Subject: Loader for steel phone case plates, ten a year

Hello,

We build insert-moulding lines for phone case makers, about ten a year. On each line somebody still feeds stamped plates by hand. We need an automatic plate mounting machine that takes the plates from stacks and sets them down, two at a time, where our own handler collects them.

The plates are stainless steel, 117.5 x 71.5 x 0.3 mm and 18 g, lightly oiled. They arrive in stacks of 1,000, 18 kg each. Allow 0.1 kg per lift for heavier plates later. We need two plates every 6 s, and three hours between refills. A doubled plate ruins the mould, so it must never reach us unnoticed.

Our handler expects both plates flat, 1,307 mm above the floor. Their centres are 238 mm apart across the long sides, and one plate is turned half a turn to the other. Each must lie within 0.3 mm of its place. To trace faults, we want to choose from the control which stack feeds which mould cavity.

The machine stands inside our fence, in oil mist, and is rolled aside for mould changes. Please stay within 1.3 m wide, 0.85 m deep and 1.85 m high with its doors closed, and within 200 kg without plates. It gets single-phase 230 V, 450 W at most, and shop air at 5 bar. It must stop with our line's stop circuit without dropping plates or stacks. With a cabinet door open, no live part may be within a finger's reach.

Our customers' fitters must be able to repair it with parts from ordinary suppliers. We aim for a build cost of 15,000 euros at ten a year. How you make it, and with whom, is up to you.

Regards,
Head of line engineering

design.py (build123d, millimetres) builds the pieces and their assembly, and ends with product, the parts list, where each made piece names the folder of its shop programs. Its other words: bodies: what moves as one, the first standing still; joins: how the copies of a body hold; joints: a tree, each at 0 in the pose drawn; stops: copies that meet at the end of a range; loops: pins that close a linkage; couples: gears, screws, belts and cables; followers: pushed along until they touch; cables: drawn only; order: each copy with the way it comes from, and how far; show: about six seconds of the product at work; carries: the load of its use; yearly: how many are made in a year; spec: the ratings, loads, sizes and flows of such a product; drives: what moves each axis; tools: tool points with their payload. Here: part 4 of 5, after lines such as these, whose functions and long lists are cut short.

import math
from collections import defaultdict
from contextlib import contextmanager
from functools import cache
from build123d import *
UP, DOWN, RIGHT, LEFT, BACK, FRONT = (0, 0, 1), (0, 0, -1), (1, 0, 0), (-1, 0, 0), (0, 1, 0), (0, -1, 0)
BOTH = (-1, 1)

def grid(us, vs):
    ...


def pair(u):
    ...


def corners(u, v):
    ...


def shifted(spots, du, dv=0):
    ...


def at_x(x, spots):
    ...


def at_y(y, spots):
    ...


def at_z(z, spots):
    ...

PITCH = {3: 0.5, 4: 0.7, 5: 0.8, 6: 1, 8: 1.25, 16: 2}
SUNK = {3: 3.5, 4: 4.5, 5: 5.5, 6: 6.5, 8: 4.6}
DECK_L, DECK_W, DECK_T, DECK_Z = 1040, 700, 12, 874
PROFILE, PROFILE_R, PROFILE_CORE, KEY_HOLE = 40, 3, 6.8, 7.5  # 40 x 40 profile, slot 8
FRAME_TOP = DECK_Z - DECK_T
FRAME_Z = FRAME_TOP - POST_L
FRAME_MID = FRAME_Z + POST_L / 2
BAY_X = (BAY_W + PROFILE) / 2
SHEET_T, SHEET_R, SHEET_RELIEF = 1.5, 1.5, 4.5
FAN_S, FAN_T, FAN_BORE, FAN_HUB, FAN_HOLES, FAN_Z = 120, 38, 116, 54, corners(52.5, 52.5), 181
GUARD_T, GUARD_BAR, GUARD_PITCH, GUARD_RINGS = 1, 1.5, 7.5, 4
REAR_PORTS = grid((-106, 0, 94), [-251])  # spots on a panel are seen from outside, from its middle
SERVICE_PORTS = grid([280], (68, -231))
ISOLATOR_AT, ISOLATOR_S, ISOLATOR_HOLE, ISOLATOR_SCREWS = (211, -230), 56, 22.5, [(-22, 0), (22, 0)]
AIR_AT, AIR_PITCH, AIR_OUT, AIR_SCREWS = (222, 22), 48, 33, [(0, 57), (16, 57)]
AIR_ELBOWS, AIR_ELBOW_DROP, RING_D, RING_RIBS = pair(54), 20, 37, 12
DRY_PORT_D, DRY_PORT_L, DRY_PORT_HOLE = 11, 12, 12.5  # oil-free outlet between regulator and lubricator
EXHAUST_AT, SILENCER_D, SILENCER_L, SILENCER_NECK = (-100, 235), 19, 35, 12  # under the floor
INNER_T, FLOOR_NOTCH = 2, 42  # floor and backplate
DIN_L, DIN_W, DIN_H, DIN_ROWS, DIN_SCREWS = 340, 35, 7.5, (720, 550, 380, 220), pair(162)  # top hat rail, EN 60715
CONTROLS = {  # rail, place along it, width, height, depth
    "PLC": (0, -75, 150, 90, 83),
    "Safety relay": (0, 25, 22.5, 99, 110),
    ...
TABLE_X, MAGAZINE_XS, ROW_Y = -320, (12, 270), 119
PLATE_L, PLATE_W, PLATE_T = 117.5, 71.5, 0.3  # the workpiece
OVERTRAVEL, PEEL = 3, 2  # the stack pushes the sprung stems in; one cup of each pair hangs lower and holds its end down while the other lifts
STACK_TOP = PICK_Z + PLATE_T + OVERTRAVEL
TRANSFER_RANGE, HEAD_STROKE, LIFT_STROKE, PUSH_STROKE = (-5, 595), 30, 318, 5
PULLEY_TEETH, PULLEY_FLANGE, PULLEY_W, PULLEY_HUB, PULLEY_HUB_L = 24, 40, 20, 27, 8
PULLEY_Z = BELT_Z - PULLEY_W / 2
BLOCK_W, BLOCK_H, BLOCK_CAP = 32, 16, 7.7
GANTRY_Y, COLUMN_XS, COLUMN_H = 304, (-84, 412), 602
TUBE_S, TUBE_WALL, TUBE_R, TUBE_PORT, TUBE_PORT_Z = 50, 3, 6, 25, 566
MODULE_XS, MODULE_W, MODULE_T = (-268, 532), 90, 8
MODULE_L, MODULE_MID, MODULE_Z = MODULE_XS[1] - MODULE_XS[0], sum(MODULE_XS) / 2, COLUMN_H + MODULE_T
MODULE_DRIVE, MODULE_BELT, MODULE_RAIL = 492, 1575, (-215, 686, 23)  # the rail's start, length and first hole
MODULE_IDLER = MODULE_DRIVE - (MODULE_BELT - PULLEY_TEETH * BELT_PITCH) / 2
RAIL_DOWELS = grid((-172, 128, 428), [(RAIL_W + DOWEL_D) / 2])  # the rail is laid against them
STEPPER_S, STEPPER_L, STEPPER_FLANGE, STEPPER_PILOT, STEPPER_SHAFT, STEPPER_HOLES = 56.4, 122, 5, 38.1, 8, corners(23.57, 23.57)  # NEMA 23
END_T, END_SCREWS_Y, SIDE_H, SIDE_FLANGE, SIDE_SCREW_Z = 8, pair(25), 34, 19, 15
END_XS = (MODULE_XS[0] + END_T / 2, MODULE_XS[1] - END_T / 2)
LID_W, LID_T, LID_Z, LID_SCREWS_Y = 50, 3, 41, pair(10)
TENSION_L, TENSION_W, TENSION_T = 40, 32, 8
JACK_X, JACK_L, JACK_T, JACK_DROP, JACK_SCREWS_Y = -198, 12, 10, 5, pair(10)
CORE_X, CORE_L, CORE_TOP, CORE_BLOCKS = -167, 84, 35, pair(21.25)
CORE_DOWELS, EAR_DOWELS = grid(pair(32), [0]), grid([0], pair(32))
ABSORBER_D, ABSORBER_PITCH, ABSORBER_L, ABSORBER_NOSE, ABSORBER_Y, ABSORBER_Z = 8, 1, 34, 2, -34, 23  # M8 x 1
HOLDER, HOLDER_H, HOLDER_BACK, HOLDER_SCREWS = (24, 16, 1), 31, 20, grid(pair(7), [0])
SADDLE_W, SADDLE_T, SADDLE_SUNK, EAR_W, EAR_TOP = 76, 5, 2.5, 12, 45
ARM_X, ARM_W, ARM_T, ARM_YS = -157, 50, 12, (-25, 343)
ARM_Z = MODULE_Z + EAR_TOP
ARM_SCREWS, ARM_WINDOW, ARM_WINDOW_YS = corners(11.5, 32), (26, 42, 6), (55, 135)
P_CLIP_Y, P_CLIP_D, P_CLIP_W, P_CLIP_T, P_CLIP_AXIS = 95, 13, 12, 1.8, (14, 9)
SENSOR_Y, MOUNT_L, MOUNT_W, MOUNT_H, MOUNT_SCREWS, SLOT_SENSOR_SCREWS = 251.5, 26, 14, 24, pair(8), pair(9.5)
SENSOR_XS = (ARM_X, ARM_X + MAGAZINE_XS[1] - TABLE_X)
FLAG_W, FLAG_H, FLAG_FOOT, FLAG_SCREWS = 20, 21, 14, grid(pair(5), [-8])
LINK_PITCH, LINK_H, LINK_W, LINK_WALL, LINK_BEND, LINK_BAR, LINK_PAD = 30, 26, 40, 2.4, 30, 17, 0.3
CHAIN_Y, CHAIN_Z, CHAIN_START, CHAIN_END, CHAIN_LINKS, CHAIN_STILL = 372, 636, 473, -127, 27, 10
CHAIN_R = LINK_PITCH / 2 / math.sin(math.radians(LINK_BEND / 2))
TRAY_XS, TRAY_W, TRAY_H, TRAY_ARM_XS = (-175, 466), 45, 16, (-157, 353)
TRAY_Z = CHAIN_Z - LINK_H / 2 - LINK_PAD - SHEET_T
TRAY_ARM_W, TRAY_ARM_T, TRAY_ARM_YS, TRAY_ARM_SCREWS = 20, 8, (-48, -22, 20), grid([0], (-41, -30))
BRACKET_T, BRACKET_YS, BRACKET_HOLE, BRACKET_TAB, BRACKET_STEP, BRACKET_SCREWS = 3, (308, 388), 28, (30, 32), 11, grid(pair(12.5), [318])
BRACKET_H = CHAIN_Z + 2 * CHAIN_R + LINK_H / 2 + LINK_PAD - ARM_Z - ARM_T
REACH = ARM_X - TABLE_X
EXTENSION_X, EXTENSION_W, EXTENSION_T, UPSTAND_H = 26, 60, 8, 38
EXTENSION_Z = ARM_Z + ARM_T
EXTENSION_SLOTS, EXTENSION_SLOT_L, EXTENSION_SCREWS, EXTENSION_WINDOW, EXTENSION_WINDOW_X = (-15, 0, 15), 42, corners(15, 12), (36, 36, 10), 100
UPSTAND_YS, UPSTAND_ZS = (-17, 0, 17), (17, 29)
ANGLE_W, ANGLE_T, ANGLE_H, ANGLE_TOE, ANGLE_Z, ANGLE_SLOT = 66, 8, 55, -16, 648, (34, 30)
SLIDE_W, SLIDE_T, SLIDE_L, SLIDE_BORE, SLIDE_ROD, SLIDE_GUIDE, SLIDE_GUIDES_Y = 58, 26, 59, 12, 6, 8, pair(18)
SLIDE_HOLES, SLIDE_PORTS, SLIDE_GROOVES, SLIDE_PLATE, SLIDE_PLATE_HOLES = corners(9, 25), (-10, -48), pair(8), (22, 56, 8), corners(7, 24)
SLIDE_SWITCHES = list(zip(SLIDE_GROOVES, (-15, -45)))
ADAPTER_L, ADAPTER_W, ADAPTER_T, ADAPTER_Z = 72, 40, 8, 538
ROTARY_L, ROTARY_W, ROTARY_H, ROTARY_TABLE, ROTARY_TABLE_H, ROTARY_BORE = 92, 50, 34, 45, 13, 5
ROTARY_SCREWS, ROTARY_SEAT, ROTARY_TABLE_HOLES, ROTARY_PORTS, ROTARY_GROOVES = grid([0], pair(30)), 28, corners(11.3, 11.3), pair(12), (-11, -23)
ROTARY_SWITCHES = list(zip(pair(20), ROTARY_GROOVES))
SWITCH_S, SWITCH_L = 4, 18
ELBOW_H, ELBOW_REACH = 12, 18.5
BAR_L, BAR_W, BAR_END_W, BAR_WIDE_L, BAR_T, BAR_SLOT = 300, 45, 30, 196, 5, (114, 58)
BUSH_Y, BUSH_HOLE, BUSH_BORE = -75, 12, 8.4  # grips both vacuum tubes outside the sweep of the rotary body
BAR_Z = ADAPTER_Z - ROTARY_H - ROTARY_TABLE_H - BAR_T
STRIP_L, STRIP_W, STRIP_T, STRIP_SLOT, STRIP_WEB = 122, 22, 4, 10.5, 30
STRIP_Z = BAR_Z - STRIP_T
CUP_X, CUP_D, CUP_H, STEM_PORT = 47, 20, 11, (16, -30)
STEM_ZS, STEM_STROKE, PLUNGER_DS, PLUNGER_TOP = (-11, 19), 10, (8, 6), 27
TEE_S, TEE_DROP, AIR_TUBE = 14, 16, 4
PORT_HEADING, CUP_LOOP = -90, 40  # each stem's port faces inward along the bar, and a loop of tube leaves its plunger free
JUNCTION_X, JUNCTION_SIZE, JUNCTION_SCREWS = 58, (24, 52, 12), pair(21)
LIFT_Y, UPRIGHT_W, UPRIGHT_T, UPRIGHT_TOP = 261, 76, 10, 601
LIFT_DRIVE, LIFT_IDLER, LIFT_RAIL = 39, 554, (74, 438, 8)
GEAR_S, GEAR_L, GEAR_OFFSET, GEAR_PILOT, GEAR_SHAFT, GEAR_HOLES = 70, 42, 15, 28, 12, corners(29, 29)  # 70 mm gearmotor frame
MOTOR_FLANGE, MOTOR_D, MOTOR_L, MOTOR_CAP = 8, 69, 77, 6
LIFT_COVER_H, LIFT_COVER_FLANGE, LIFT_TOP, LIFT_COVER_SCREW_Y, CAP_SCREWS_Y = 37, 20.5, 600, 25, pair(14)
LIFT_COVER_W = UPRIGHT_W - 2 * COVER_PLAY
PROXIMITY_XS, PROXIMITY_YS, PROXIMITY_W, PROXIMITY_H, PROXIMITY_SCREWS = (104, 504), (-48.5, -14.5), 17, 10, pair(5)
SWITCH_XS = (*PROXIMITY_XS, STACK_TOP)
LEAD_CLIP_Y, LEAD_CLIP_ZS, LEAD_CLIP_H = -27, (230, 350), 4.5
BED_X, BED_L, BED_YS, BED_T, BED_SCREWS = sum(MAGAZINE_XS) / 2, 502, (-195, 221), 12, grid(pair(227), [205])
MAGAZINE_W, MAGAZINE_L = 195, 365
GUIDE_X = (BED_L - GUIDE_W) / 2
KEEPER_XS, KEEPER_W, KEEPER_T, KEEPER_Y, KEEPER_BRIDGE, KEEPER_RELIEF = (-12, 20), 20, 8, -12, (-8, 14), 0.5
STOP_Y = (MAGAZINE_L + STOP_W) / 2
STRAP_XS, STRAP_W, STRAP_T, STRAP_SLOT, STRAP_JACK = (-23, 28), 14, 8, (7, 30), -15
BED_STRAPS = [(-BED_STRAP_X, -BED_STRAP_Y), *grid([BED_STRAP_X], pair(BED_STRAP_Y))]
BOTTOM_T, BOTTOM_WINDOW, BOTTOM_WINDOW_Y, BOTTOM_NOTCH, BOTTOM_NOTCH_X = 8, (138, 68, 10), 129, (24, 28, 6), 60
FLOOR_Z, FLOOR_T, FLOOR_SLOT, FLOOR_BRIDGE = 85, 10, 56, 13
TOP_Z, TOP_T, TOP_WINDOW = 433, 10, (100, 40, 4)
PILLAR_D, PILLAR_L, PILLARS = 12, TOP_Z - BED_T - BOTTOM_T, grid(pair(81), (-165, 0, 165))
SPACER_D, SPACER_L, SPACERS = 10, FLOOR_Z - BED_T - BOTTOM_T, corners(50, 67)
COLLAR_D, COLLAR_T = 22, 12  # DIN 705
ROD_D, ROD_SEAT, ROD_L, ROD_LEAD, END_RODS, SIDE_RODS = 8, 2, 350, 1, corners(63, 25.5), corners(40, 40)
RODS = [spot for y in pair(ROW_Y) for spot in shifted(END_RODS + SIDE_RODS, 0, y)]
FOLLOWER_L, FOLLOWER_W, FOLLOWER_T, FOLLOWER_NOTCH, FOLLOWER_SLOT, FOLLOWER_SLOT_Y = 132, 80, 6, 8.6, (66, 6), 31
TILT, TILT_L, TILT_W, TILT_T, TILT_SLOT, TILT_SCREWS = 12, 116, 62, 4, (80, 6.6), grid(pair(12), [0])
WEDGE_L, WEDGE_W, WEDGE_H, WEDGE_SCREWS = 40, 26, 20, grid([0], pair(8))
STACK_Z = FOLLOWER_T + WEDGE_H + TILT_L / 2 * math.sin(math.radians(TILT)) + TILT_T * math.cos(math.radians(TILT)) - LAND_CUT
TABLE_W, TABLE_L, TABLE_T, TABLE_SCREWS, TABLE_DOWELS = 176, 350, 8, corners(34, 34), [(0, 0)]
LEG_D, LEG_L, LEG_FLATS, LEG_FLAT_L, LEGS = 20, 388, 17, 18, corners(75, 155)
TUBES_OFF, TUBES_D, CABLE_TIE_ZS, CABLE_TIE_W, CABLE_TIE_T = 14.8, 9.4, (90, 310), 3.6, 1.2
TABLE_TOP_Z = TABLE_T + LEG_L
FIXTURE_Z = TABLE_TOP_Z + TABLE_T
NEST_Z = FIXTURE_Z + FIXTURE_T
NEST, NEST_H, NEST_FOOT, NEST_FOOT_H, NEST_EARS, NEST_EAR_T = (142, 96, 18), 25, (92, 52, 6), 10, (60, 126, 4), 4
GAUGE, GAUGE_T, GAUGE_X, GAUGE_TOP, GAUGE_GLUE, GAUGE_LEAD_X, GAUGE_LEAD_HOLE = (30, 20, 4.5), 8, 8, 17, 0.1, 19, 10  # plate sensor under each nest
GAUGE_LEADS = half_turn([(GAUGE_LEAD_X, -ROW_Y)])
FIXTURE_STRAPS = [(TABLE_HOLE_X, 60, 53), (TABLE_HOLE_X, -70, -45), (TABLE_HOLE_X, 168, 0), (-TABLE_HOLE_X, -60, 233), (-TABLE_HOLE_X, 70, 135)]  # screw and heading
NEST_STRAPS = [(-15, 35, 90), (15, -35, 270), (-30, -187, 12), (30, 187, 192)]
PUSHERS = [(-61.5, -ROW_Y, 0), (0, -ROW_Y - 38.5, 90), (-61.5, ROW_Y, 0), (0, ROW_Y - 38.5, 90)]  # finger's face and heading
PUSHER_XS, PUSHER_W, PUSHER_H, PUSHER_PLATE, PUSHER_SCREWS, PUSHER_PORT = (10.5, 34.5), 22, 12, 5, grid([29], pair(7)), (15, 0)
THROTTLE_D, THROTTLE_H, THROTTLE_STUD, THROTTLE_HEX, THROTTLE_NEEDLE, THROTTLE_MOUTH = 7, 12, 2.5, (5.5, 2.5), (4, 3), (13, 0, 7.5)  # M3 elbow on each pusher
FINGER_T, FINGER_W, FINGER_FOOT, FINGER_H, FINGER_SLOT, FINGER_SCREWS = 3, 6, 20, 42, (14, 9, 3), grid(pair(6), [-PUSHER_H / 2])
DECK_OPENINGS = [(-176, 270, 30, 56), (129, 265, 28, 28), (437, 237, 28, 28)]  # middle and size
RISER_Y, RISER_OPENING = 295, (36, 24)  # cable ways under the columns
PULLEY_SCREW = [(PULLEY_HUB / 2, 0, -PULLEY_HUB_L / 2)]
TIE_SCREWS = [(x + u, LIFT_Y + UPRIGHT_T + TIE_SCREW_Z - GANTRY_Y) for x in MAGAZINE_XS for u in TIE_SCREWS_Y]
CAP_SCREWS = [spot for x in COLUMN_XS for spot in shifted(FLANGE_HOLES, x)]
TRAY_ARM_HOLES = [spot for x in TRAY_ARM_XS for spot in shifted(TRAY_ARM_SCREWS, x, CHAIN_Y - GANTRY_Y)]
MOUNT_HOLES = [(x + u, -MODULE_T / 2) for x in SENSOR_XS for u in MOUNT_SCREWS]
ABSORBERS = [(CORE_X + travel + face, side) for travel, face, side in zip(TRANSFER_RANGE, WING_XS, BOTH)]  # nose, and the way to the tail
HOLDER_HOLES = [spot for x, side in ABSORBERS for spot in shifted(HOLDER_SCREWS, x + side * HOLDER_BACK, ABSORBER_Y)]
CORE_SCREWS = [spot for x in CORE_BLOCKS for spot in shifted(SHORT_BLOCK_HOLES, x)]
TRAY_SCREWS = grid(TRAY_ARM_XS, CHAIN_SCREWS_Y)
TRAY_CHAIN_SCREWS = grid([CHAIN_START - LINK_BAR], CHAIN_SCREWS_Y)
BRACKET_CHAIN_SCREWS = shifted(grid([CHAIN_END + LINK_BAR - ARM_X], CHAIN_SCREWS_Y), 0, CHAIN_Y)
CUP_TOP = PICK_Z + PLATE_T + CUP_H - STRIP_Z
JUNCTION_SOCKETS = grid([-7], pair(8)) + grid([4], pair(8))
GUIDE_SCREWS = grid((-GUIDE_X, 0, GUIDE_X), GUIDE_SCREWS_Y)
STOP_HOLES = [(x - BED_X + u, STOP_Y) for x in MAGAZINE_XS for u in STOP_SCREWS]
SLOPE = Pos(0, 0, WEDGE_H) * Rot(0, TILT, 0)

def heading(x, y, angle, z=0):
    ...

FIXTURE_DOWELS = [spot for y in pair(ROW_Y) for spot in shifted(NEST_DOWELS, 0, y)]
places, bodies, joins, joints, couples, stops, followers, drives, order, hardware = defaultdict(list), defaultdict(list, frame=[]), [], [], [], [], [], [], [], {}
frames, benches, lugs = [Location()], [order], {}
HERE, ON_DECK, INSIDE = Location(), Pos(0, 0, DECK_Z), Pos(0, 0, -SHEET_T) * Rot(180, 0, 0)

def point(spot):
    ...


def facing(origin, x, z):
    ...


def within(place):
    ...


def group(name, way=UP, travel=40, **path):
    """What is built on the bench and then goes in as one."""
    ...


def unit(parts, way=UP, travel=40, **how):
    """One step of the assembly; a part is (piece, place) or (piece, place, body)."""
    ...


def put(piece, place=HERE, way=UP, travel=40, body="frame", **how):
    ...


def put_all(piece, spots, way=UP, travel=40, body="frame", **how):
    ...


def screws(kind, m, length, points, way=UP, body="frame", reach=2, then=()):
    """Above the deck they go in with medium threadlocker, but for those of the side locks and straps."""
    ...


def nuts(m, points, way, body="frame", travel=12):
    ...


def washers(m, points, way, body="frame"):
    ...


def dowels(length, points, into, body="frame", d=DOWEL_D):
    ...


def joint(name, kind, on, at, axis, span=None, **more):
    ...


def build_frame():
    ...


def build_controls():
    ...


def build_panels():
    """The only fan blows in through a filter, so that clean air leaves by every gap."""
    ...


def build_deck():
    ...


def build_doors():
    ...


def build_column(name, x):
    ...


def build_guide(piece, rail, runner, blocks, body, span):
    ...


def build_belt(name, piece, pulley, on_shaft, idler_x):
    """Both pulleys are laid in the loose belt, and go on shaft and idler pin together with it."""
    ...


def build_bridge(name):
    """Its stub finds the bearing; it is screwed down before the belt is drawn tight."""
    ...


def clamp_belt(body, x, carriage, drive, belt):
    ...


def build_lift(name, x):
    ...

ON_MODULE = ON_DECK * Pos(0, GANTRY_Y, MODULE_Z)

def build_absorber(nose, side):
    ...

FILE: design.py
def build_module():
    on_motor, under = heading(MODULE_DRIVE, 0, 90), Pos(0, 0, -MODULE_T)
    on_shaft = on_motor * Rot(0, 0, 180 / PULLEY_TEETH)  # the belt has an odd number of teeth
    with within(ON_MODULE):
        with group("module", UP, 160):
            dowels(10, at_z(-7, RAIL_DOWELS), put("Module base"))
            build_guide("Module rail", MODULE_RAIL, "Short rail block", [CORE_X + u for u in CORE_BLOCKS], "transfer", TRANSFER_RANGE)
            put("Idler pin", Pos(MODULE_IDLER, 0))
            put("Tension plate", Pos(MODULE_IDLER, 0, -MODULE_T), DOWN)
            screws("Cap", 6, 25, [(MODULE_IDLER, 0, -MODULE_T - TENSION_T)], DOWN)
            put("Jack block", Pos(JACK_X, 0, -MODULE_T), DOWN)
            screws("Cap", 4, 16, at_z(-MODULE_T - JACK_T, grid([JACK_X], JACK_SCREWS_Y)), DOWN)
            screws("Set", 4, 20, [(MODULE_IDLER + TENSION_L / 2 + 20, 0, -MODULE_T - JACK_DROP)], RIGHT)
            motor = unit([("Stepper motor", on_motor * under), ("Stepper rotor", on_shaft * under, "transfer motor")], DOWN)
            with within(on_motor):
                screws("Cap", 5, 12, at_z(-MODULE_T - STEPPER_FLANGE, STEPPER_HOLES), DOWN)
            pulley, belt = build_belt("transfer", "Transfer belt", "Transfer pulley", on_shaft, MODULE_IDLER)
            with within(on_shaft * Pos(0, 0, PULLEY_Z)):
                screws("Set", 4, 10, PULLEY_SCREW, RIGHT, "transfer motor")
            with within(heading(MODULE_DRIVE, 0, 180)):
                build_bridge("transfer")
            ends = [build_absorber(*absorber) for absorber in ABSORBERS]
            screws("Countersunk", 4, 16, at_z(-MODULE_T, HOLDER_HOLES), DOWN)
            put_all("Module end cap", at_z(0, grid(END_XS, [0])), travel=50)
            screws("Cap", 4, 16, at_z(-MODULE_T, grid(END_XS, END_SCREWS_Y)), DOWN)
        screws("Cap", 6, 20, at_z(0, CAP_SCREWS))
        screws("Cap", 5, 16, at_z(0, TIE_SCREWS))
        with within(Pos(CORE_X, 0)), group("carriage core"):
            core = put("Carriage core", Pos(0, 0, BLOCK_H), body="transfer")
            dowels(16, at_z(CORE_TOP - 11.5, CORE_DOWELS), core, "transfer")
        clamp_belt("transfer", CORE_X, core, pulley, belt)
        stops.extend({"joint": "transfer", "at": travel, "between": [core, end]} for travel, end in zip(TRANSFER_RANGE, ends))
        with group("carriage saddle"):
            saddle = put("Carriage saddle", Pos(CORE_X, 0, CORE_TOP), body="transfer")
            dowels(16, at_z(CORE_TOP + 1, shifted(EAR_DOWELS, ARM_X)), saddle, "transfer")
        joins.append([put("Glide pad", Pos(CORE_X, 0, CORE_TOP + SADDLE_T), body="transfer"), saddle, "glue"])
        screws("Cap", 3, 25, at_z(CORE_TOP + SADDLE_T - SADDLE_SUNK, shifted(CORE_SCREWS, CORE_X)), body="transfer")
        for side, turn in ((-1, 0), (1, 180)):
            put("Module side cover", heading(MODULE_MID, side * MODULE_W / 2, turn), (0, side, 0), 25)
            screws("Button", 3, 8, at_y(side * MODULE_W / 2, grid(END_XS, [SIDE_SCREW_Z])), (0, side, 0))
        put("Module top cover", Pos(MODULE_MID, 0, LID_Z))
        screws("Button", 3, 10, at_z(LID_Z + LID_T, grid(END_XS, LID_SCREWS_Y)))
        put_all("Tray arm", at_z(-MODULE_T, grid(TRAY_ARM_XS, [CHAIN_Y - GANTRY_Y])), BACK)
        screws("Cap", 4, 16, at_z(-MODULE_T - TRAY_ARM_T, TRAY_ARM_HOLES), DOWN)
        put_all("Sensor mount", at_z(-MODULE_T, grid(SENSOR_XS, [-MODULE_W / 2])), FRONT)
        screws("Cap", 3, 20, at_y(-MODULE_W / 2 - MOUNT_W, MOUNT_HOLES), FRONT)
        for x in SENSOR_XS:
            with within(Pos(x, SENSOR_Y - GANTRY_Y, MOUNT_H - MODULE_T)):
                put("Slot sensor")
                screws("Cap", 3, 8, at_z(3, grid(SLOT_SENSOR_SCREWS, [0])))
    drives.append({"joint": "transfer", "by": motor, "rated": 75, "peak": 150, "speed": 800})  # half and all of 3 N m on a 38.2 pulley


def build_cup(name, place):
    """The spring in the stem holds the plunger down on its nut until the seat of a stack pushes it in."""
    stem, plunger, cup = unit([("Cup stem", place, "swivel"), ("Cup plunger", place, name), ("Suction cup", place * Pos(0, 0, CUP_TOP), name)], DOWN)
    put("Stem nut", Pos(place.position.X, 0, STRIP_T), body="swivel")
    with within(place):
        nut, = nuts(6, [(0, 0, STEM_ZS[1])], UP, name)
        joint(name, "slide", "swivel", (0, 0, 0), UP, (0, STEM_STROKE))
    stops.extend({"joint": name, "at": travel, "between": [end, stem]} for travel, end in ((0, nut), (STEM_STROKE, plunger)))
    seats = [f"{piece}-{k + 1}" for piece in ("Tilt plate", "Tilt wedge") for k in range(len(places[piece]))]
    followers.append({"joint": name, "between": [cup, *seats], "toward": -1})

def build_head():
    with within(ON_DECK * Pos(ARM_X, 0, ARM_Z)):
        with group("arm", UP, 60):
            put("Arm", body="transfer")
            put("Sensor flag", Pos(0, SENSOR_Y), DOWN, body="transfer")
            screws("Cap", 3, 8, at_z(-SHEET_T, shifted(FLAG_SCREWS, 0, SENSOR_Y)), DOWN, "transfer")
            put("P-clip", Pos(0, P_CLIP_Y) * Rot(180, 0, 0), DOWN, body="transfer")
            screws("Button", 5, 8, [(0, P_CLIP_Y, -P_CLIP_T)], DOWN, "transfer")
        screws("Cap", 5, 16, at_z(ARM_T - SUNK[5], shifted(ARM_SCREWS, 0, GANTRY_Y)), body="transfer")
    with within(ON_DECK * Pos(TABLE_X, 0)):
        put("Extension", Pos(0, 0, EXTENSION_Z), body="transfer")
        screws("Button", 5, 16, at_z(EXTENSION_Z + EXTENSION_T, shifted(EXTENSION_SCREWS, REACH)), body="transfer")
        put("Junction box", Pos(JUNCTION_X, 0, EXTENSION_Z), DOWN, body="transfer")
        screws("Cap", 3, 16, at_z(EXTENSION_Z - JUNCTION_SIZE[2], grid([JUNCTION_X], JUNCTION_SCREWS)), DOWN, "transfer")
        with group("head", UP, 300):
            with within(Pos(0, 0, ANGLE_Z)):
                switches = [("Cylinder switch", Pos((SLIDE_T - SWITCH_S) / 2, y, z), "transfer") for y, z in SLIDE_SWITCHES]
                cylinder = unit([("Head cylinder", HERE, "transfer"), ("Head cylinder rods", HERE, "head"), *switches])[:2]
                put("Cylinder angle", body="transfer")
                screws("Cap", 4, 12, at_z(ANGLE_T - SUNK[4], SLIDE_HOLES), body="transfer")
                put_all("Throttle elbow", [facing((0, SLIDE_W / 2, z), RIGHT, BACK) for z in SLIDE_PORTS], BACK, body="transfer")
                joint("head", "slide", "transfer", (0, 0, -SLIDE_L), UP, (0, HEAD_STROKE))
            with within(Pos(0, 0, ADAPTER_Z)):
                put("Head adapter", way=DOWN, body="head")
                screws("Cap", 4, 10, at_z(SUNK[4], SLIDE_PLATE_HOLES), DOWN, "head")
                switches = [("Rotary switch", Pos((ROTARY_W - SWITCH_S) / 2, y, z) * Rot(90, 0, 0), "head") for y, z in ROTARY_SWITCHES]
                rotary = unit([("Rotary body", HERE, "head"), ("Rotary table", HERE, "swivel"), *switches], DOWN)[:2]
                screws("Cap", 5, 35, at_z(-ROTARY_SEAT, ROTARY_SCREWS), DOWN, "head")
                put_all("Throttle elbow", [facing((x, ROTARY_L / 2, -ROTARY_H / 2), UP, BACK) for x in ROTARY_PORTS], BACK, body="head")
                joint("swivel", "hinge", "head", (0, 0, -ROTARY_H), UP, (0, 180), after={"head": HEAD_STROKE})
            bar = put("Cup bar", Pos(0, 0, BAR_Z), DOWN, body="swivel")
            joins.append([put("Bar bush", Pos(0, BUSH_Y, BAR_Z), DOWN, body="swivel"), bar, "press"])
            screws("Cap", 5, 12, at_z(BAR_Z, ROTARY_TABLE_HOLES), DOWN, "swivel")
            for row, turn in (("front", 180), ("rear", 0)):
                with within(Rot(0, 0, turn)):
                    with within(Pos(0, ROW_Y, STRIP_Z)):
                        put("Cup strip", way=DOWN, body="swivel")
                        put("Vacuum tee", way=DOWN, body="swivel")
                        screws("Button", 5, 16, [(0, 0, STRIP_T + BAR_T)], body="swivel")
                        washers(10, [(-CUP_X, 0, 0)], DOWN, "swivel")
                        build_cup(f"{row} low cup", heading(-CUP_X, 0, PORT_HEADING, -PEEL))
                        build_cup(f"{row} high cup", heading(CUP_X, 0, PORT_HEADING))
        screws("Button", 5, 16, at_x(EXTENSION_X - ANGLE_T, grid(UPSTAND_YS, [EXTENSION_Z + UPSTAND_ZS[0]])), LEFT, "transfer")
    next(axis for axis in joints if axis["name"] == "transfer")["after"] = {"head": HEAD_STROKE}
    drives.append({"joint": "head", "by": cylinder, "rated": 42, "peak": 59, "speed": 300})  # rod side of a 12 bore at 5 and 7 bar
    drives.append({"joint": "swivel", "by": rotary, "rated": 0.89, "peak": 1.25, "speed": 90})  # 0.0052 kg m2 arrive with 0.026 J; the absorbers take 0.039


def chain_pins(travel):
    """Each link's eye (x, z) and heading, from the fixed end, with the carriage so far along."""
    def walk(bend):
        def on_path(s):
            turn = min(max(s - (CHAIN_START - bend), 0) / CHAIN_R, math.pi)
            beyond = max(s - (CHAIN_START - bend) - math.pi * CHAIN_R, 0)
            return max(CHAIN_START - s, bend) - CHAIN_R * math.sin(turn) + beyond, CHAIN_Z + CHAIN_R * (1 - math.cos(turn))

        run = [0]
        for _ in range(CHAIN_LINKS):
            s = run[-1] + LINK_PITCH
            for _ in range(6):
                s += LINK_PITCH - math.dist(on_path(s), on_path(run[-1]))
            run.append(s)
        return [on_path(s) for s in run]

    bend = CHAIN_END + travel / 2
    for _ in range(5):
        bend += (CHAIN_END + travel - walk(bend)[-2][0]) / 2
    eyes = walk(bend)
    return [(x, z, math.degrees(math.atan2(abs(v - z), u - x))) for (x, z), (u, v) in zip(eyes, eyes[1:])]


def chain_bends(travel):
    """How far each moving link is bent against the one before it."""
    pins = chain_pins(travel)
    return {link_body(k): pins[k - 1][2] - pins[k][2] for k in range(CHAIN_STILL, CHAIN_LINKS - 1)}


def link_body(k):
    return "frame" if k < CHAIN_STILL else "transfer" if k == CHAIN_LINKS - 1 else f"chain link {k + 1}"


LINK_PLACES = [Pos(x, CHAIN_Y, z) * Rot(0, -angle, 0) for x, z, angle in chain_pins(0)]


def build_chain():
    with within(ON_DECK):
        put("Chain tray", Pos(0, CHAIN_Y, TRAY_Z))
        screws("Button", 4, 8, at_z(TRAY_Z + SHEET_T, shifted(TRAY_SCREWS, 0, CHAIN_Y)))
        # The links snap into each other on their pins; the first ten never leave the tray and have no hinges
        links = [put("Chain end" if k in (0, CHAIN_LINKS - 1) else "Chain link", place, body=link_body(k), in_place="opened") for k, place in enumerate(LINK_PLACES)]
        joins.extend([a, b, "linked"] for a, b in zip(links, links[1:CHAIN_STILL]))
        screws("Button", 4, 6, at_z(TRAY_Z, shifted(TRAY_CHAIN_SCREWS, 0, CHAIN_Y)), DOWN)
        with within(Pos(ARM_X, 0, EXTENSION_Z)):
            put("Chain bracket", body="transfer")
            screws("Button", 4, 10, at_z(BRACKET_T, BRACKET_SCREWS), body="transfer")
            screws("Button", 4, 8, at_z(BRACKET_H + BRACKET_T, BRACKET_CHAIN_SCREWS), body="transfer")
        for k, (name, bend) in enumerate(chain_bends(0).items(), CHAIN_STILL):
            joint(name, "hinge", link_body(k - 1), tuple(LINK_PLACES[k].position), BACK, (-round(bend), LINK_BEND - round(bend)), limp=True)
        return [{"between": [link_body(CHAIN_LINKS - 2), "transfer"], "at": point(tuple(LINK_PLACES[-1].position)), "axis": BACK}]


def build_follower(name, fork):
    with group(name, UP, ROD_L + 10):
        follower = put("Stack follower", body=name)
        rest = put("Tilt wedge", Pos(0, 0, FOLLOWER_T), body=name)
        screws("Countersunk", 4, 12, at_z(0, WEDGE_SCREWS), DOWN, name)
        seat = put("Tilt plate", Pos(0, 0, FOLLOWER_T) * SLOPE, body=name)
        with within(Pos(0, 0, FOLLOWER_T) * SLOPE):
            screws("Countersunk", 4, 12, at_z(TILT_T, TILT_SCREWS), body=name)
    joint(name, "slide", "frame", (0, 0, 0), UP, (0, TOP_Z - FLOOR_Z - FLOOR_T - FOLLOWER_T))
    followers.append({"joint": name, "between": [follower, fork], "toward": -1})
    return [seat, rest]


def build_magazine(name, x, fork):
    bottom, floor, seats = BED_T + BOTTOM_T, FLOOR_Z + FLOOR_T, {}
    rows = [(f"{name} front stack", -ROW_Y, 0), (f"{name} rear stack", ROW_Y, 180)]
    with within(ON_DECK * Pos(x, 0)):
        with group(name, FRONT, MAGAZINE_L + 30):  # it is refilled in place, from above, as its lift steps down; it slides out only empty, for another size of plate
            put("Magazine bottom", Pos(0, 0, BED_T))
            put_all("Magazine post", at_z(bottom, PILLARS))
            put_all("Magazine spacer", at_z(bottom, SPACERS))
            screws("Countersunk", 5, 16, at_z(BED_T, PILLARS + SPACERS), DOWN)
            for u, v in PILLARS:
                if v:
                    with within(heading(u, v, 0 if u > 0 else 180, FLOOR_Z - COLLAR_T / 2)):
                        put("Shaft collar", travel=TOP_Z)
                        screws("Set", 6, 6, [(PILLAR_D / 2 + 6, 0, 0)], RIGHT)
            with group(f"{name} floor", UP, TOP_Z):
                put("Magazine floor", Pos(0, 0, FLOOR_Z))
                put_all("Guide rod", at_z(floor - ROD_SEAT, RODS))
                screws("Cap", 4, 16, at_z(FLOOR_Z, RODS), DOWN)
            screws("Cap", 5, 12, at_z(floor - SUNK[5], SPACERS))
            for stack, y, _ in rows:
                with within(Pos(0, y, floor)):
                    seats[stack] = build_follower(stack, fork)
            put("Magazine top", Pos(0, 0, TOP_Z))
            screws("Cap", 5, 12, at_z(TOP_Z + TOP_T - SUNK[5], PILLARS))
        for stack, y, turn in rows:
            plate = put("Steel plate", heading(0, y, turn, floor + STACK_Z), travel=ROD_L, body=stack)
            joins.extend([plate, seat, "rests"] for seat in seats[stack])


def strap(x, y, angle, z, ground, screw, jack):
    with within(heading(x, y, angle)):
        put("Strap clamp", Pos(0, 0, z))
        screws("Cap", 5, screw, [(0, 0, z + STRAP_T)])
        screws("Set", 4, jack, [(STRAP_JACK, 0, ground + jack)])


def build_magazines(forks):
    top = BED_T + BOTTOM_T
    with within(ON_DECK * Pos(BED_X, 0)):
        put("Magazine bed", way=FRONT, travel=450)
        screws("Cap", 6, 16, at_z(BED_T - SUNK[6], BED_SCREWS))
        put_all("Side guide", at_z(BED_T, grid(pair(GUIDE_X), [0])))
        put("Middle guide", Pos(0, 0, BED_T))
        put_all("Magazine stop", [(x - BED_X, STOP_Y, BED_T) for x in MAGAZINE_XS], FRONT, 420)
        screws("Cap", 5, 12, at_z(top - SUNK[5], GUIDE_SCREWS + STOP_HOLES))
        for x, y in BED_STRAPS:
            strap(x, y, 180 if x > 0 else 0, top, 0, 35, 25)
    for name, x, fork in zip(("magazine A", "magazine B"), MAGAZINE_XS, forks):
        build_magazine(name, x, fork)
    with within(ON_DECK * Pos(BED_X, KEEPER_Y, top)):
        for side, turn in ((-1, 0), (1, 180)):
            put("Side lock", heading(side * GUIDE_X, 0, turn), (side, 0, 0))
        washers(5, at_z(KEEPER_T, grid(pair(GUIDE_X), [0])), UP)
        screws("Button", 5, 16, at_z(KEEPER_T + 1, grid(pair(GUIDE_X), [0])))


def build_table():
    with within(ON_DECK * Pos(TABLE_X, 0)):
        dowels(16, at_z(-9, TABLE_DOWELS), "Deck-1")
        with group("table stand", UP, 40):
            put("Table base")
            posts = put_all("Table post", [heading(x, y, -25, TABLE_T) for x, y in LEGS])
            screws("Button", 8, 16, at_z(SUNK[8], LEGS), DOWN)
        screws("Button", 6, 16, at_z(TABLE_T / 2, TABLE_SCREWS))
        joins.extend([put("Cable tie", Pos(*LEGS[3], z), in_place="tied"), posts[3], "tie"] for z in CABLE_TIE_ZS)
        with within(Pos(0, 0, TABLE_TOP_Z)), group("table top", UP, 60):
            put("Table top")
            for name, pusher in zip(PUSHER_NAMES, PUSHERS):
                with within(heading(*pusher)):
                    with group(name, DOWN, 60):
                        cylinder = unit([("Pusher cylinder", HERE), ("Pusher rods", HERE, name)])
                        put("Pusher finger", way=LEFT, body=name)
                        screws("Cap", 3, 6, at_x(-FINGER_T, FINGER_SCREWS), LEFT, name)
                    screws("Cap", 3, 18, at_z(-PUSHER_H, PUSHER_SCREWS), DOWN)
                    joint(name, "slide", "frame", (PUSHER_XS[0], 0, -PUSHER_H / 2), RIGHT, (0, PUSH_STROKE))
                    drives.append({"joint": name, "by": cylinder, "rated": 8, "peak": 12, "speed": 50})  # rod side of a 6 bore, less its spring
            put_all("Pusher throttle", THROTTLE_PLACES, DOWN)
        screws("Button", 8, 16, at_z(FIXTURE_Z - SUNK[8], LEGS))
        fixture = put("Fixture plate", Pos(0, 0, FIXTURE_Z))
        for spot in FIXTURE_STRAPS:
            strap(*spot, NEST_Z, FIXTURE_Z, 25, 16)
        dowels(24, at_z(FIXTURE_Z + 1, FIXTURE_DOWELS), fixture)
        for name, y, turn in (("front nest", -ROW_Y, 0), ("rear nest", ROW_Y, 180)):
            with within(heading(0, y, turn, NEST_Z)), group(name):
                nest = put("Nest")
                joins.append([put("Plate sensor", Pos(GAUGE_X, 0, GAUGE_TOP), DOWN), nest, "glue"])  # potted in epoxy
        for spot in NEST_STRAPS:
            strap(*spot, NEST_Z + NEST_FOOT_H + NEST_EAR_T, NEST_Z, 30, 20)


PUSHER_NAMES = ("front end pusher", "front side pusher", "rear end pusher", "rear side pusher")
THROTTLE_PLACES = [facing((heading(*pusher, -PUSHER_H) * Pos(*PUSHER_PORT)).position, RIGHT, DOWN) for pusher in PUSHERS]
build_frame()
build_panels()
build_controls()
build_deck()
lift_forks = [build_lift(name, x) for name, x in zip(("lift A", "lift B"), MAGAZINE_XS)]
for column in zip(("left column", "right column"), COLUMN_XS):
    build_column(*column)
build_magazines(lift_forks)
build_module()
build_table()
build_head()
loops = build_chain()
build_doors()


# ======== Cables and tubes
# Each ends in a plug, ferrule or push-in fitting, and in the cabinet they are tied in looms
cables = []
BLACK, GREY, BLUE, EARTH = "black rubber", "dark grey plastic", "#a9c8e8 plastic", "#9acd32 plastic"
LOOP_R, LOOP_X = 30, 115  # service loops of the head


def run(d, spots, body="frame", lift=0):
    """A cable's points through the spots, with each corner rounded to 3.3 diameters."""
    spots = [Vector(spot) + Vector(0, 0, lift) for spot in spots]
    ways = [(b - a).normalized() for a, b in zip(spots, spots[1:])]
    points = [(spots[0], ways[0])]
    for spot, before, after in zip(spots[1:], ways, ways[1:]):
        back = 3.3 * d * math.tan(math.radians(before.get_angle(after)) / 2)
        points += [(spot - before * back, before), (spot + after * back, after)] if back > 0.1 else []
    points.append((spots[-1], ways[-1]))
    return [[body, [round(v, 2) for v in spot], [round(v, 4) for v in way]] for spot, way in points]


def beside(spots, offset):
    """The corners of one strand of a bundle, which starts at an offset from its middle line."""
    spots = [Vector(spot) for spot in spots]
    ways = [(b - a).normalized() for a, b in zip(spots, spots[1:])]
    strand = [spots[0] + Vector(offset)]
    for spot, before, after in zip(spots[1:], ways, ways[1:] + ways[-1:]):
        strand.append(strand[-1] + before * ((spot - strand[-1]).dot(before + after) / before.dot(before + after)))
    return [tuple(spot) for spot in strand]


def cable(d, finish, *runs):
    cables.append({"d": d, "finish": finish, "through": [spot for part in runs for spot in part]})


def terminal(name, x, side, y=270):
    """A terminal on the upper (1) or lower (-1) edge of a control, and the corner in the wiring lane next to it."""
    row, middle, _, height, _ = CONTROLS[name]
    return [(middle + x, y, DIN_ROWS[row] + side * z) for z in (height / 2, 85)]


def lane(start, x, end):
    """From one terminal to another by the upright lane at x."""
    return [*start, (x, *start[-1][1:]), (x, *end[-1][1:]), *end[::-1]]


def riser(start, x, y, lane_x=None):
    """From a terminal to the underside of the deck at x, y."""
    if lane_x is None:
        return run_up(start, x, y)
    return run_up([*start, (lane_x, *start[-1][1:]), (lane_x, start[-1][1], DIN_ROWS[0] + 85)], x, y)


def run_up(spots, x, y):
    return [*spots, (x, y, spots[-1][2]), (x, y, FRAME_TOP - 10)]


def wire_cabinet():
    mains, loop = [(-BAY_X - u, DECK_W / 2 + 7, FRAME_MID + v) for u, v in REAR_PORTS[:0:-1]]
    back, y, z = SHEET_T + 54 - DECK_L / 2, -ISOLATOR_AT[0], FRAME_MID + ISOLATOR_AT[1]
    floor = FRAME_Z + INNER_T + 7.5
    cable(8, BLACK, run(8, [mains, (mains[0], 280, mains[2]), (mains[0], 280, floor), (mains[0], y, floor), (-420, y, floor), (-420, y, z - 22), (back, y, z - 22)]))  # mains to the isolator, along the floor
    feed = terminal("Circuit breaker", 0, -1)
    cable(6, BLACK, run(6, [(back, y, z + 22), (-380, y, z + 22), (-380, y, floor + 7), (-380, feed[1][1], floor), (-380, *feed[1][1:]), *feed[::-1]]))
    stop = terminal("Safety relay", -5, 1, 225)
    cable(6, GREY, run(6, [loop, (loop[0], 225, loop[2]), (loop[0], *stop[1][1:]), *stop[::-1]]))  # stop loop and handshake of the press line
    for d, start, end in ((5, terminal("Circuit breaker", -10, 1, 285), terminal("Contactor", -12, 1, 285)),
                          (5, terminal("Circuit breaker", 2, 1)[:1], terminal("Supply 24 V", 0, -1)[:1]),
                          (5, terminal("Contactor", 12, -1, 260), terminal("Second contactor", 12, -1, 260)),
                          (5, terminal("Second contactor", 2, 1, 260)[:1], terminal("Supply 48 V", 15, -1, 260)[:1]),
                          (5, terminal("Supply 48 V", 5, 1, 280), terminal("Lift driver A", 0, -1, 280)),
                          (5, terminal("Supply 48 V", -5, 1, 288), terminal("Lift driver B", 0, -1, 288)),
                          (3, terminal("Safety relay", 6, -1, 250), terminal("Lift driver A", 15, -1, 250)),
                          (3, terminal("Safety relay", 6, -1, 245), terminal("Lift driver B", 15, -1, 245)),
                          (3, terminal("Safety relay", 6, -1, 241), terminal("Stepper driver", 10, 1, 241)),
                          (5, terminal("Supply 48 V", 15, 1, 215), terminal("Stepper driver", -8, 1, 248)),
                          (4, terminal("Supply 24 V", -10, 1), terminal("PLC", -30, -1)),
                          (4, terminal("PLC", 60, -1, 256), terminal("Stepper driver", 0, 1, 256)),
                          (4, terminal("PLC", 68, 1, 240), terminal("Safety relay", -5, 1, 240)),
                          (4, terminal("PLC", 50, -1, 264), terminal("Lift driver A", -15, -1, 264)),
                          (4, terminal("PLC", 40, -1, 272), terminal("Lift driver B", -15, -1, 272))):
        cable(d, GREY, run(d, start + end[::-1]))
    for d, start, x, end in ((4, terminal("Safety relay", -6, -1, 232), -208, terminal("Valve terminal", -68, 1, 268)),
                             (4, terminal("Safety relay", -6, -1, 290), -186, terminal("Second contactor", 0, 1, 290)),
                             (4, terminal("Safety relay", 0, -1, 295), -180, terminal("Contactor", 0, 1, 295)),
                             (4, terminal("Supply 24 V", 10, 1, 254), -186, terminal("Terminal row", -60, 1, 256))):
        cable(d, GREY, run(d, lane(start, x, end)))
    cable(3, EARTH, run(3, [(back, y + 10, z + 22), (-310, y + 10, z + 22), (-310, 282, DIN_ROWS[2] - 85), *terminal("Terminal row", 60, -1, 282)[::-1]]))
    start, x, y = terminal("Terminal row", 40, 1, 275), BAY_X, DECK_W / 2 - SHEET_T - GUARD_T - FAN_T + 2.5
    cable(3, BLACK, run(3, [*start, (x, *start[1][1:]), (x, y, start[1][2]), (x, y, FRAME_MID + FAN_Z - FAN_S / 2)]))  # fan
    x, y, z = -DECK_L / 2 - AIR_OUT, -AIR_AT[0] - AIR_ELBOWS[1], FRAME_MID + AIR_AT[1]
    port, supply = (-SERVICE_PORTS[0][0], FRAME_MID + SERVICE_PORTS[0][1]), terminal("Valve terminal", -60, -1)
    mouth = z - AIR_ELBOW_DROP
    cable(6, BLUE, run(6, [(x, y, mouth), (x, y, mouth - 21), (x - 42, port[0], mouth - 21), (x - 42, *port), (-400, *port), (-400, port[0], 135), (-400, 270, 135), *supply[::-1]]))
    dry, vacuum = (DRY_PORT_L - DECK_L / 2, -AIR_AT[0], z), terminal("Ejector A", 0, -1, 280)
    cable(6, BLUE, run(6, [dry, (-360, dry[1], z), (-360, dry[1], 135), (-360, 280, 135), *vacuum[::-1]]))  # oil-free air
    cable(6, BLUE, run(6, terminal("Ejector A", 0, -1, 250) + terminal("Ejector B", 0, -1, 250)[::-1]))
    cable(8, BLUE, [["frame", list(spot), list(DOWN)] for spot in (terminal("Valve terminal", -30, -1, 258)[0], (*EXHAUST_AT, FRAME_Z + SILENCER_NECK))])  # exhaust of the valves
    for ejector in ("Ejector A", "Ejector B"):
        cable(3, GREY, run(3, terminal(ejector, 0, 1, 290)[:1] + terminal("Terminal row", CONTROLS[ejector][1] - CONTROLS["Terminal row"][1], -1, 290)[:1]))
    cable(5, GREY, run(5, lane(terminal("PLC", -60, -1, 240), -194, terminal("Valve terminal", -68, 1, 258))))
    cable(5, GREY, run(5, lane(terminal("PLC", -50, -1, 247), -202, terminal("Terminal row", -20, 1, 266))))


def wire_earth():
    """A wire of its own from the terminal row to every sheet; at a door it hangs in a loop."""
    floor, sill = FRAME_Z + INNER_T + 1.6, FRAME_Z + PROFILE + 20
    for name, drop, (x, y) in (("left door", (-425, -290), (34, 268)), ("service panel", (-431, -150), (34, 262)), ("left rear panel", (-210, 290), (34, 290)),
                               ("right door", (425, -290), (40, 262)), ("end door", (431, -255), (40, 268)), ("right rear panel", (310, 290), (40, 290))):
        (u, v, z), end = lugs[name], terminal("Terminal row", x, -1, y)[0]
        rest = list(dict.fromkeys([(*drop, sill), (*drop, floor), (drop[0], y, floor), (*end[:2], floor), end]))
        if name in bodies:
            loop = [["frame", [*drop, z - 120], list(UP)], ["frame", [drop[0], drop[1] + 30, z - 120], list(DOWN)]]
            cable(3, EARTH, run(3, [(u, v, z), (u, v, z - 120)], name), loop, run(3, rest))
        else:
            cable(3, EARTH, run(3, [(u, v, z), (u, v, sill), *rest]))
    x, y, z = lugs["floor"]
    end = terminal("Terminal row", 40, -1, 256)[0]
    cable(3, EARTH, run(3, [(x, y, z), (x, end[1], z), (*end[:2], z), end]))
    x, y, z = lugs["backplate"]
    cable(3, EARTH, run(3, [(x, y, z), (x, y, z + 5), (x, y - 14, z + 19), (x, y - 14, DIN_ROWS[2] - 85), *terminal("Terminal row", 70, -1)[::-1]]))
    x, y, z = lugs["deck"]
    cable(3, EARTH, run(3, [(x, y, z), (200, y, z), (200, y, DIN_ROWS[2] + 85), *terminal("Terminal row", 70, 1, 260)[::-1]]))


def wire_deck():
    under, (table, middle, right) = -DECK_T, [opening[:2] for opening in DECK_OPENINGS]
    inputs = iter(terminal("PLC", 56 - 8 * k, 1, 240 + 5 * k) for k in range(11))
    for driver, x, side, (u, v) in zip(("Lift driver A", "Lift driver B"), MAGAZINE_XS, (1, -1), ((middle[0] - 4, middle[1] - 9), right)):
        drop, y, z = (middle[0] - 5 * side, middle[1] + 6), LIFT_Y + 80, LIFT_DRIVE + GEAR_OFFSET
        start = terminal(driver, -19, 1, 285 if side > 0 else 241)
        cable(6, BLACK, run(6, riser(start, *drop)), run(6, [(*drop, under), (*drop, z), (drop[0], y, z), (x + side * MOTOR_D / 2, y, z)], lift=DECK_Z))
        for k, z in enumerate(SWITCH_XS):
            end, y, low = x - PROXIMITY_YS[0], LIFT_Y - LIFT_COVER_H - PROXIMITY_H / 2, 14 + 4 * k
            drop, down, clips = (u + 4 * k, v), (end + 11, LIFT_Y - 17), (x + LIFT_COVER_W / 2 + LEAD_CLIP_H, LIFT_Y + LEAD_CLIP_Y + 3 * (1.5 - k))
            rising = [(down[0], clips[1], low), (*clips, low), (*clips, z - 60), (down[0], y, z - 25)] if k else [(*down, low), (*down, z)]
            cable(3, GREY, run(3, riser(next(inputs), *drop)), run(3, [(*drop, under), (*drop, low), *rising, (down[0], y, z), (end, y, z)], lift=DECK_Z))
    for column, x, drop in zip(COLUMN_XS, SENSOR_XS, (-184, 330)):
        foot, high, y, z = (column - 3, RISER_Y - 9), TUBE_PORT_Z + 9, GANTRY_Y + 40, COLUMN_H + MOUNT_H + 1.5
        way = [(*foot, under), (*foot, high), (foot[0], y, high), (drop, y, high), (drop, SENSOR_Y, high), (drop, SENSOR_Y, z), (x - MOUNT_L / 2, SENSOR_Y, z)]
        cable(3, GREY, run(3, riser(next(inputs), *foot)), run(3, way, lift=DECK_Z))
    for side in BOTH:  # phases and encoder of the transfer motor
        foot, high, y, z = (COLUMN_XS[1] + 6.5, RISER_Y + 3 * side), TUBE_PORT_Z - 3 * side, GANTRY_Y + 50 - 3 * side, COLUMN_H - 105 + 12 * side
        way = [(*foot, under), (*foot, high), (foot[0], y, high), (foot[0], y, z), (MODULE_DRIVE, y, z), (MODULE_DRIVE, GANTRY_Y + STEPPER_S / 2, z)]
        cable(5, BLACK, run(5, riser(terminal("Stepper driver", 8 * side, -1, 250 + 4 * side), *foot)), run(5, way, lift=DECK_Z))
    ports = [tuple((Pos(TABLE_X, 0, TABLE_TOP_Z) * place * Pos(*THROTTLE_MOUTH)).position) for place in THROTTLE_PLACES]
    for k, (x, y, z) in enumerate(ports + at_z(NEST_Z + GAUGE_TOP - GAUGE_T, shifted(GAUGE_LEADS, TABLE_X))):
        u, v = 3.1 * math.cos(math.radians(60 * k)), 3.1 * math.sin(math.radians(60 * k))
        drop, post, low, high = (table[0] + u, table[1] - 15 + v), (TABLE_X + LEGS[3][0] + TUBES_OFF + u, LEGS[3][1] + v), 16 + v, ports[0][2] - 3 * k
        tube = k < len(ports)
        start = riser(terminal("Valve terminal", 15 * k - 52, 1, 276 + 4 * k), *drop, lane_x=-215) if tube else riser(next(inputs), *drop)
        aside = y + 5 * tube  # the tubes pass beside the leads that come down from the nests
        approach = [(x + 14, aside, high), (x + 5, y, z)] if tube else [(x, y, high)]
        cable(3, BLUE if tube else GREY, run(3, start),
              run(3, [(*drop, under), (*drop, low), (*post, low), (*post, high), (post[0], aside, high), *approach, (x, y, z)], lift=DECK_Z))
    wire_head(next(inputs))


def wire_head(plc):
    """Six tubes and the sensor cable: up the right column, through the chain and along the arm."""
    x0, top, low = COLUMN_XS[1] - 4, CHAIN_Z + 2 * CHAIN_R, ARM_Z - P_CLIP_AXIS[1]
    turn, flank, clip = CHAIN_START + 40, ARM_X + ARM_W / 2 + 9, ARM_X + P_CLIP_AXIS[0]
    rising = [(x0, RISER_Y, -DECK_T), (x0, RISER_Y, TUBE_PORT_Z), (x0, CHAIN_Y, TUBE_PORT_Z), (turn, CHAIN_Y, TUBE_PORT_Z), (turn, CHAIN_Y, CHAIN_Z), (CHAIN_START + 10, CHAIN_Y, CHAIN_Z)]
    along = [(CHAIN_END + 35, CHAIN_Y, top), (CHAIN_END + 65, CHAIN_Y, top), (CHAIN_END + 65, CHAIN_Y, top - 60), (flank, CHAIN_Y - 30, low + 20), (flank, 215, low + 20), (ARM_X + 30, 180, low), (clip, 140, low), (clip, P_CLIP_Y, low)]
    box_z, fan_out, tee_z = EXTENSION_Z - JUNCTION_SIZE[2], TABLE_X + 85, STRIP_Z - TEE_DROP

    def feed(k, start, ends):
        angle = math.radians(60 * k)
        strand = beside(rising, (4.3 * math.cos(angle), 4.3 * math.sin(angle), 0) if k < 6 else (0, 0, 0))
        across, inward = strand[-1][1] - CHAIN_Y, strand[-1][2] - CHAIN_Z
        links = [[link_body(n), [round(v, 2) for v in (ON_DECK * place * Pos(LINK_PITCH / 2, across, -inward)).position], [round(v, 4) for v in place.x_axis.direction]] for n, place in enumerate(LINK_PLACES)]
        arm = beside(along, (0, across, -inward))
        spots, *beyond = ends(arm[-1][0], arm[-1][2])
        cable(4, BLUE if k < 6 else GREY, run(4, riser(start, *strand[0][:2])), run(4, strand, lift=DECK_Z), links, run(4, arm + spots, "transfer", DECK_Z), *beyond)

    def cylinder(port):
        y = SLIDE_W / 2 + ELBOW_H
        return lambda x, z: [[(x, y, z), (fan_out, y, z), (fan_out - 35, y, ANGLE_Z + port), (TABLE_X + ELBOW_REACH, y, ANGLE_Z + port)]]

    def free(body, x, y, z, way=DOWN):
        return [body, [round(TABLE_X + x, 2), round(y, 2), round(DECK_Z + z, 2)], list(way)]

    def rotary(port):
        """Free from the P-clip on, it runs past its elbow and comes back in a loop that lies across the stroke."""
        y, mouth = ROTARY_L / 2 + ELBOW_H, ADAPTER_Z - ROTARY_H / 2 + ELBOW_REACH
        v = y + port / 4
        return lambda x, z: [[(x, v, z), (TABLE_X + port, v, z)], [free("transfer", port - LOOP_R, v, z - LOOP_R), free("head", port, y, mouth)]]

    def cups(side):
        """Free from the P-clip on, it hangs in a loop over the middle of the arc that the bush sweeps, so that the swing only bends it."""
        u, y = 2.1 * side, 10 - 2.1 * side
        under_bar = [(TABLE_X + u, BUSH_Y, BAR_Z + 40), (TABLE_X + u, BUSH_Y, tee_z), (TABLE_X, side * (ROW_Y - TEE_S / 2), tee_z)]
        return lambda x, z: [[(x, y, z), (TABLE_X + LOOP_X + LOOP_R, y, z)], [free("transfer", LOOP_X, y, z - LOOP_R, (-0.6, 0, -0.8))], run(AIR_TUBE, under_bar, "swivel", DECK_Z)]

    def junction(x, z):
        return [[(x, 14, z), (fan_out + 35, 14, z), (fan_out + 5, 14, box_z + 6), (TABLE_X + JUNCTION_X + JUNCTION_SIZE[0] / 2, 14, box_z + 6)]]

    valves = [terminal("Valve terminal", 15 * k + 15, 1, 257 + 5 * k) for k in range(4)] + [terminal("Ejector A", 0, 1, 250), terminal("Ejector B", 0, 1, 244), plc]
    for k, ends in enumerate([*map(cylinder, SLIDE_PORTS), *map(rotary, ROTARY_PORTS), *map(cups, BOTH), junction]):
        feed(k, valves[k], ends)
    sockets = [(TABLE_X + JUNCTION_X + u, v) for u, v in JUNCTION_SOCKETS]
    for (u, v), (y, z) in zip(sockets, SLIDE_SWITCHES):
        cable(2, BLACK, run(2, [(u, v, box_z), (u, v, ANGLE_Z + z), (TABLE_X + SLIDE_T / 2, y, ANGLE_Z + z)], "transfer", DECK_Z))
    for (u, v), (y, z) in zip(sockets[2:], ROTARY_SWITCHES):
        x, end = u - TABLE_X, ADAPTER_Z + z
        bow = [free("transfer", x, v, box_z), free("transfer", x - LOOP_R, y, box_z - 2 * LOOP_R)]
        cable(2, BLACK, bow, run(2, [(u, y, end + 12), (u, y, end), (TABLE_X + ROTARY_W / 2, y, end)], "head", DECK_Z))
    for side, y in corners(1, ROW_Y):
        peels = side * y < 0
        cup = f"{'front' if y < 0 else 'rear'} {'low' if peels else 'high'} cup"
        knee, port_z = TEE_S / 2 + (CUP_X - TEE_S / 2) / 3, STRIP_Z + STEM_PORT[1] - PEEL * peels
        loop = [(TEE_S / 2, 0, tee_z), (knee, 0, tee_z), (knee, CUP_LOOP, port_z), (CUP_X, CUP_LOOP, port_z), (CUP_X, STEM_PORT[0], port_z)]
        spots = [(TABLE_X + side * x, y - math.copysign(inward, y), z) for x, inward, z in loop]
        cable(AIR_TUBE, BLUE, run(AIR_TUBE, spots[:3], "swivel", DECK_Z)[:-1], run(AIR_TUBE, spots[1:], cup, DECK_Z)[1:])


wire_cabinet()
wire_earth()
wire_deck()

# ======== One cycle at each magazine
def traverse(start, end, steps, **others):
    """The carriage's move with its chain rolling along; other axes go from their first value to their second meanwhile."""
    at_rest, moves = chain_bends(0), []
    for k in range(1, steps + 1):
        part = (1 - math.cos(math.pi * k / steps)) / 2
        travel = round(start + (end - start) * part, 1)
        chain = {name: round(bend - at_rest[name], 3) for name, bend in chain_bends(travel).items()}
        moves.append({"move": {"transfer": travel, **{name: a + (b - a) * k / steps for name, (a, b) in others.items()}, **chain}, "seconds": 0.1, "steady": True})
    return moves


def cycle(station, steps, swivel):
    dip = [{"move": {"head": 0}, "seconds": 0.3}, {"move": {"head": HEAD_STROKE}, "seconds": 0.3}]
    square = [{"move": dict.fromkeys(PUSHER_NAMES, stroke), "seconds": 0.2} for stroke in (PUSH_STROKE, 0)]
    return [*traverse(0, station - TABLE_X, steps), *dip, *traverse(station - TABLE_X, 0, 20, swivel=swivel), *dip, *square]


TO_PICK = round(STACK_TOP - PLATE_T - STACK_Z - FLOOR_Z, 1)
show = [{"move": {"lift A": TO_PICK, "lift B": TO_PICK, "head": HEAD_STROKE}, "seconds": 2}, *cycle(MAGAZINE_XS[0], 7, (0, 180)), *cycle(MAGAZINE_XS[1], 12, (180, 0))]


# ======== Pieces
def made(name, finish, material="aluminium 6061-T6", **more):
    return {name: {"folder": name.lower().replace(" ", "_"), "material": material, "finish": finish, **more}}


def bought(name, what, material, finish, grams, **more):
    return {name: {"bought": what, "material": material, "finish": finish, "grams": grams, **more}}


def threads(m, points, way, depth, male=False, pitch=None):
    return [{"male": male, "d": m, "pitch": pitch or PITCH[m], "from": list(p), "to": [a - b * depth for a, b in zip(p, way)]} for p in points]


def dyed(colour):
    return f"{colour} anodised aluminium"


STEEL, SHEET, STAINLESS, EXTRUDED, LAMINATE, GALVANISED = "mild steel S235", "steel DC01", "stainless steel 303", "aluminium 6063-T6", "phenolic laminate", "galvanised steel DX51D"
GREEN, SLATE, SILVER, ORANGE = "#35783c paint", dyed("#77738f"), dyed("#ececec"), "#c8600a plastic"
CASTOR = "low heavy-duty swivel castor 75 x 25, solid nylon wheel, 100 high, plate fixing, 200 kg"
HINGE = "butt hinge 54 x 48 for 40 profile"
FAN = "axial fan 120 x 120 x 38, 24 V 7 W"
FILTER = "oil mist filter for a 120 fan, with snap-on glass-fibre cassette, 50 m3/h at 40 Pa"
ISOLATOR = "rotary isolator switch 230 V 20 A, 2-pole, red and yellow, with detent, earth terminal and IP20 terminal shrouds"
AIR_UNIT = "filter-regulator with gauge and lubricator, G1/4, 10 bar"
GLAND = "cable gland M16 x 1.5 with lock nut"
RAIL = "profile rail and carriage miniature 15, long, 6.37 kN"
SHORT_RAIL = "profile rail and carriage miniature 15, standard, 4.61 kN"
ABSORBER = "miniature hydraulic shock absorber M8 x 1, 5 stroke, 2 J"
SILENCER = "bulkhead exhaust silencer M16 x 1.5 with oil mist felt, 8 mm push-in port and lock nut"
STEPPER = "closed-loop stepper motor NEMA 23, 3 N m, 48 V 4.2 A, with 4000 count encoder"
GEARMOTOR = "brushless gear motor 70 mm, 48 V 30 W, 120:1, 10 N m, with 1000 count encoder and power-off brake"
CHAIN = "cable drag chain 22 x 30, pitch 30, radius 58, end links with brass inserts and tie combs"
SLIDE = "guided air cylinder, 12 bore x 30 stroke, with two reed switches"
ROTARY = "pneumatic rotary table actuator size 10, 180 degrees, with low-speed seals, shock absorbers and two reed switches"
CUP = "vacuum suction cup 20 mm on a non-rotating M10 x 1 stem with built-in spring, 10 stroke, with 4 mm push-in side port"
PUSHER = "miniature guided air cylinder, 6 bore x 5 stroke, spring extend"
CONTROL_KINDS = {
    "PLC": ("PLC 24 V, 24 inputs, 2 analogue inputs, 16 transistor outputs with pulse train, RS-485", "#3c4046 plastic", 700),
    "Safety relay": ("two-channel safety relay 24 V, two instant and two delayed contacts", "#e8c400 plastic", 200),
    "Lift driver A": ("brushless servo driver 48 V 3 A peak, with torque limit, safe torque off and brake output", "#d8d8d0 plastic", 260),
    "Lift driver B": ("brushless servo driver 48 V 3 A peak, with torque limit, safe torque off and brake output", "#d8d8d0 plastic", 260),
    "Supply 24 V": ("DIN rail power supply 24 V 120 W, IP20", "aluminium", 600),
    "Supply 48 V": ("DIN rail power supply 48 V 240 W, IP20", "aluminium", 1000),
    "Stepper driver": ("closed-loop stepper driver 48 V 7 A peak, with safe torque off", "black plastic", 300),
    "Circuit breaker": ("circuit breaker 230 V, 2-pole, C6, IP20", "white plastic", 220),
    "Contactor": ("contactor 230 V 9 A, coil 24 V, with mirror contact, IP20", "#8c9096 plastic", 480),
    "Second contactor": ("contactor 230 V 9 A, coil 24 V, with mirror contact, IP20", "#8c9096 plastic", 480),
    "Terminal row": ("row of 24 terminal blocks 2.5 mm2 with fuse and earth terminals", "#a0a4a8 plastic", 260),
    "Valve terminal": ("valve terminal, two 5/3 valves on double pilot check plates and four 3/2 solenoid valves 24 V, with monitored dump valve, pressure switch and ducted exhaust", "aluminium", 900),
    "Ejector A": ("vacuum ejector -88 kPa with supply valve, through port, blow-off and vacuum switch", "#d8d8d0 plastic", 110),
    "Ejector B": ("vacuum ejector -88 kPa with supply valve, through port, blow-off and vacuum switch", "#d8d8d0 plastic", 110),
}
PIECES = [
    *[made(name, SLATE, EXTRUDED) for name in ("Corner post", "Long rail", "Short rail", "Centre post")],
    *[made(name, GREEN, SHEET) for name in ("Rear panel", "Fan panel", "Service panel", "Front door", "End door")],
    *[made(name, "zinc steel", GALVANISED) for name in ("Cabinet floor", "Backplate")],
    *[made(name, "stainless steel", STAINLESS) for name in ("Bearing spacer", "Magazine post", "Magazine spacer", "Guide rod")],
    *[made(name, SILVER) for name in ("Table top", "Table post", "Fixture plate", "Strap clamp", "Tilt plate", "Tilt wedge", "Tension plate", "Jack block", "Tray arm", "Carriage core", "Belt clamp")],
    *[made(name, SILVER) for name in ("Pulley bridge", "End stop")],
    made("Absorber holder", SILVER, threads=threads(ABSORBER_D, [(HOLDER[0] / 2, 0, ABSORBER_Z)], RIGHT, HOLDER[0], pitch=ABSORBER_PITCH) + threads(4, at_z(0, HOLDER_SCREWS), DOWN, 10)),
    *[made(name, "#b9b9bd paint", STEEL) for name in ("Column foot", "Column cap", "Column rib")],
    *[made(name, ORANGE, LAMINATE) for name in ("Nest", "Stack follower")],
    *[made(name, dyed("#c8600a")) for name in ("Side guide", "Middle guide")],
    *[made(name, dyed("#6a0cae")) for name in ("Magazine stop", "Side lock")],
    *[made(name, dyed("#8484e0")) for name in ("Module end cap", "Lift cap", "Lift top cap", "Idler yoke")],
    *[made(name, dyed("#fbfb90")) for name in ("Arm", "Draw plate", "Cup strip", "Sensor mount")],
    *[made(name, dyed("#dc0080")) for name in ("Magazine floor", "Lift gusset")],
    *[made(name, "#b4acb6 paint", SHEET) for name in ("Lift cover", "Lift switch cover")],
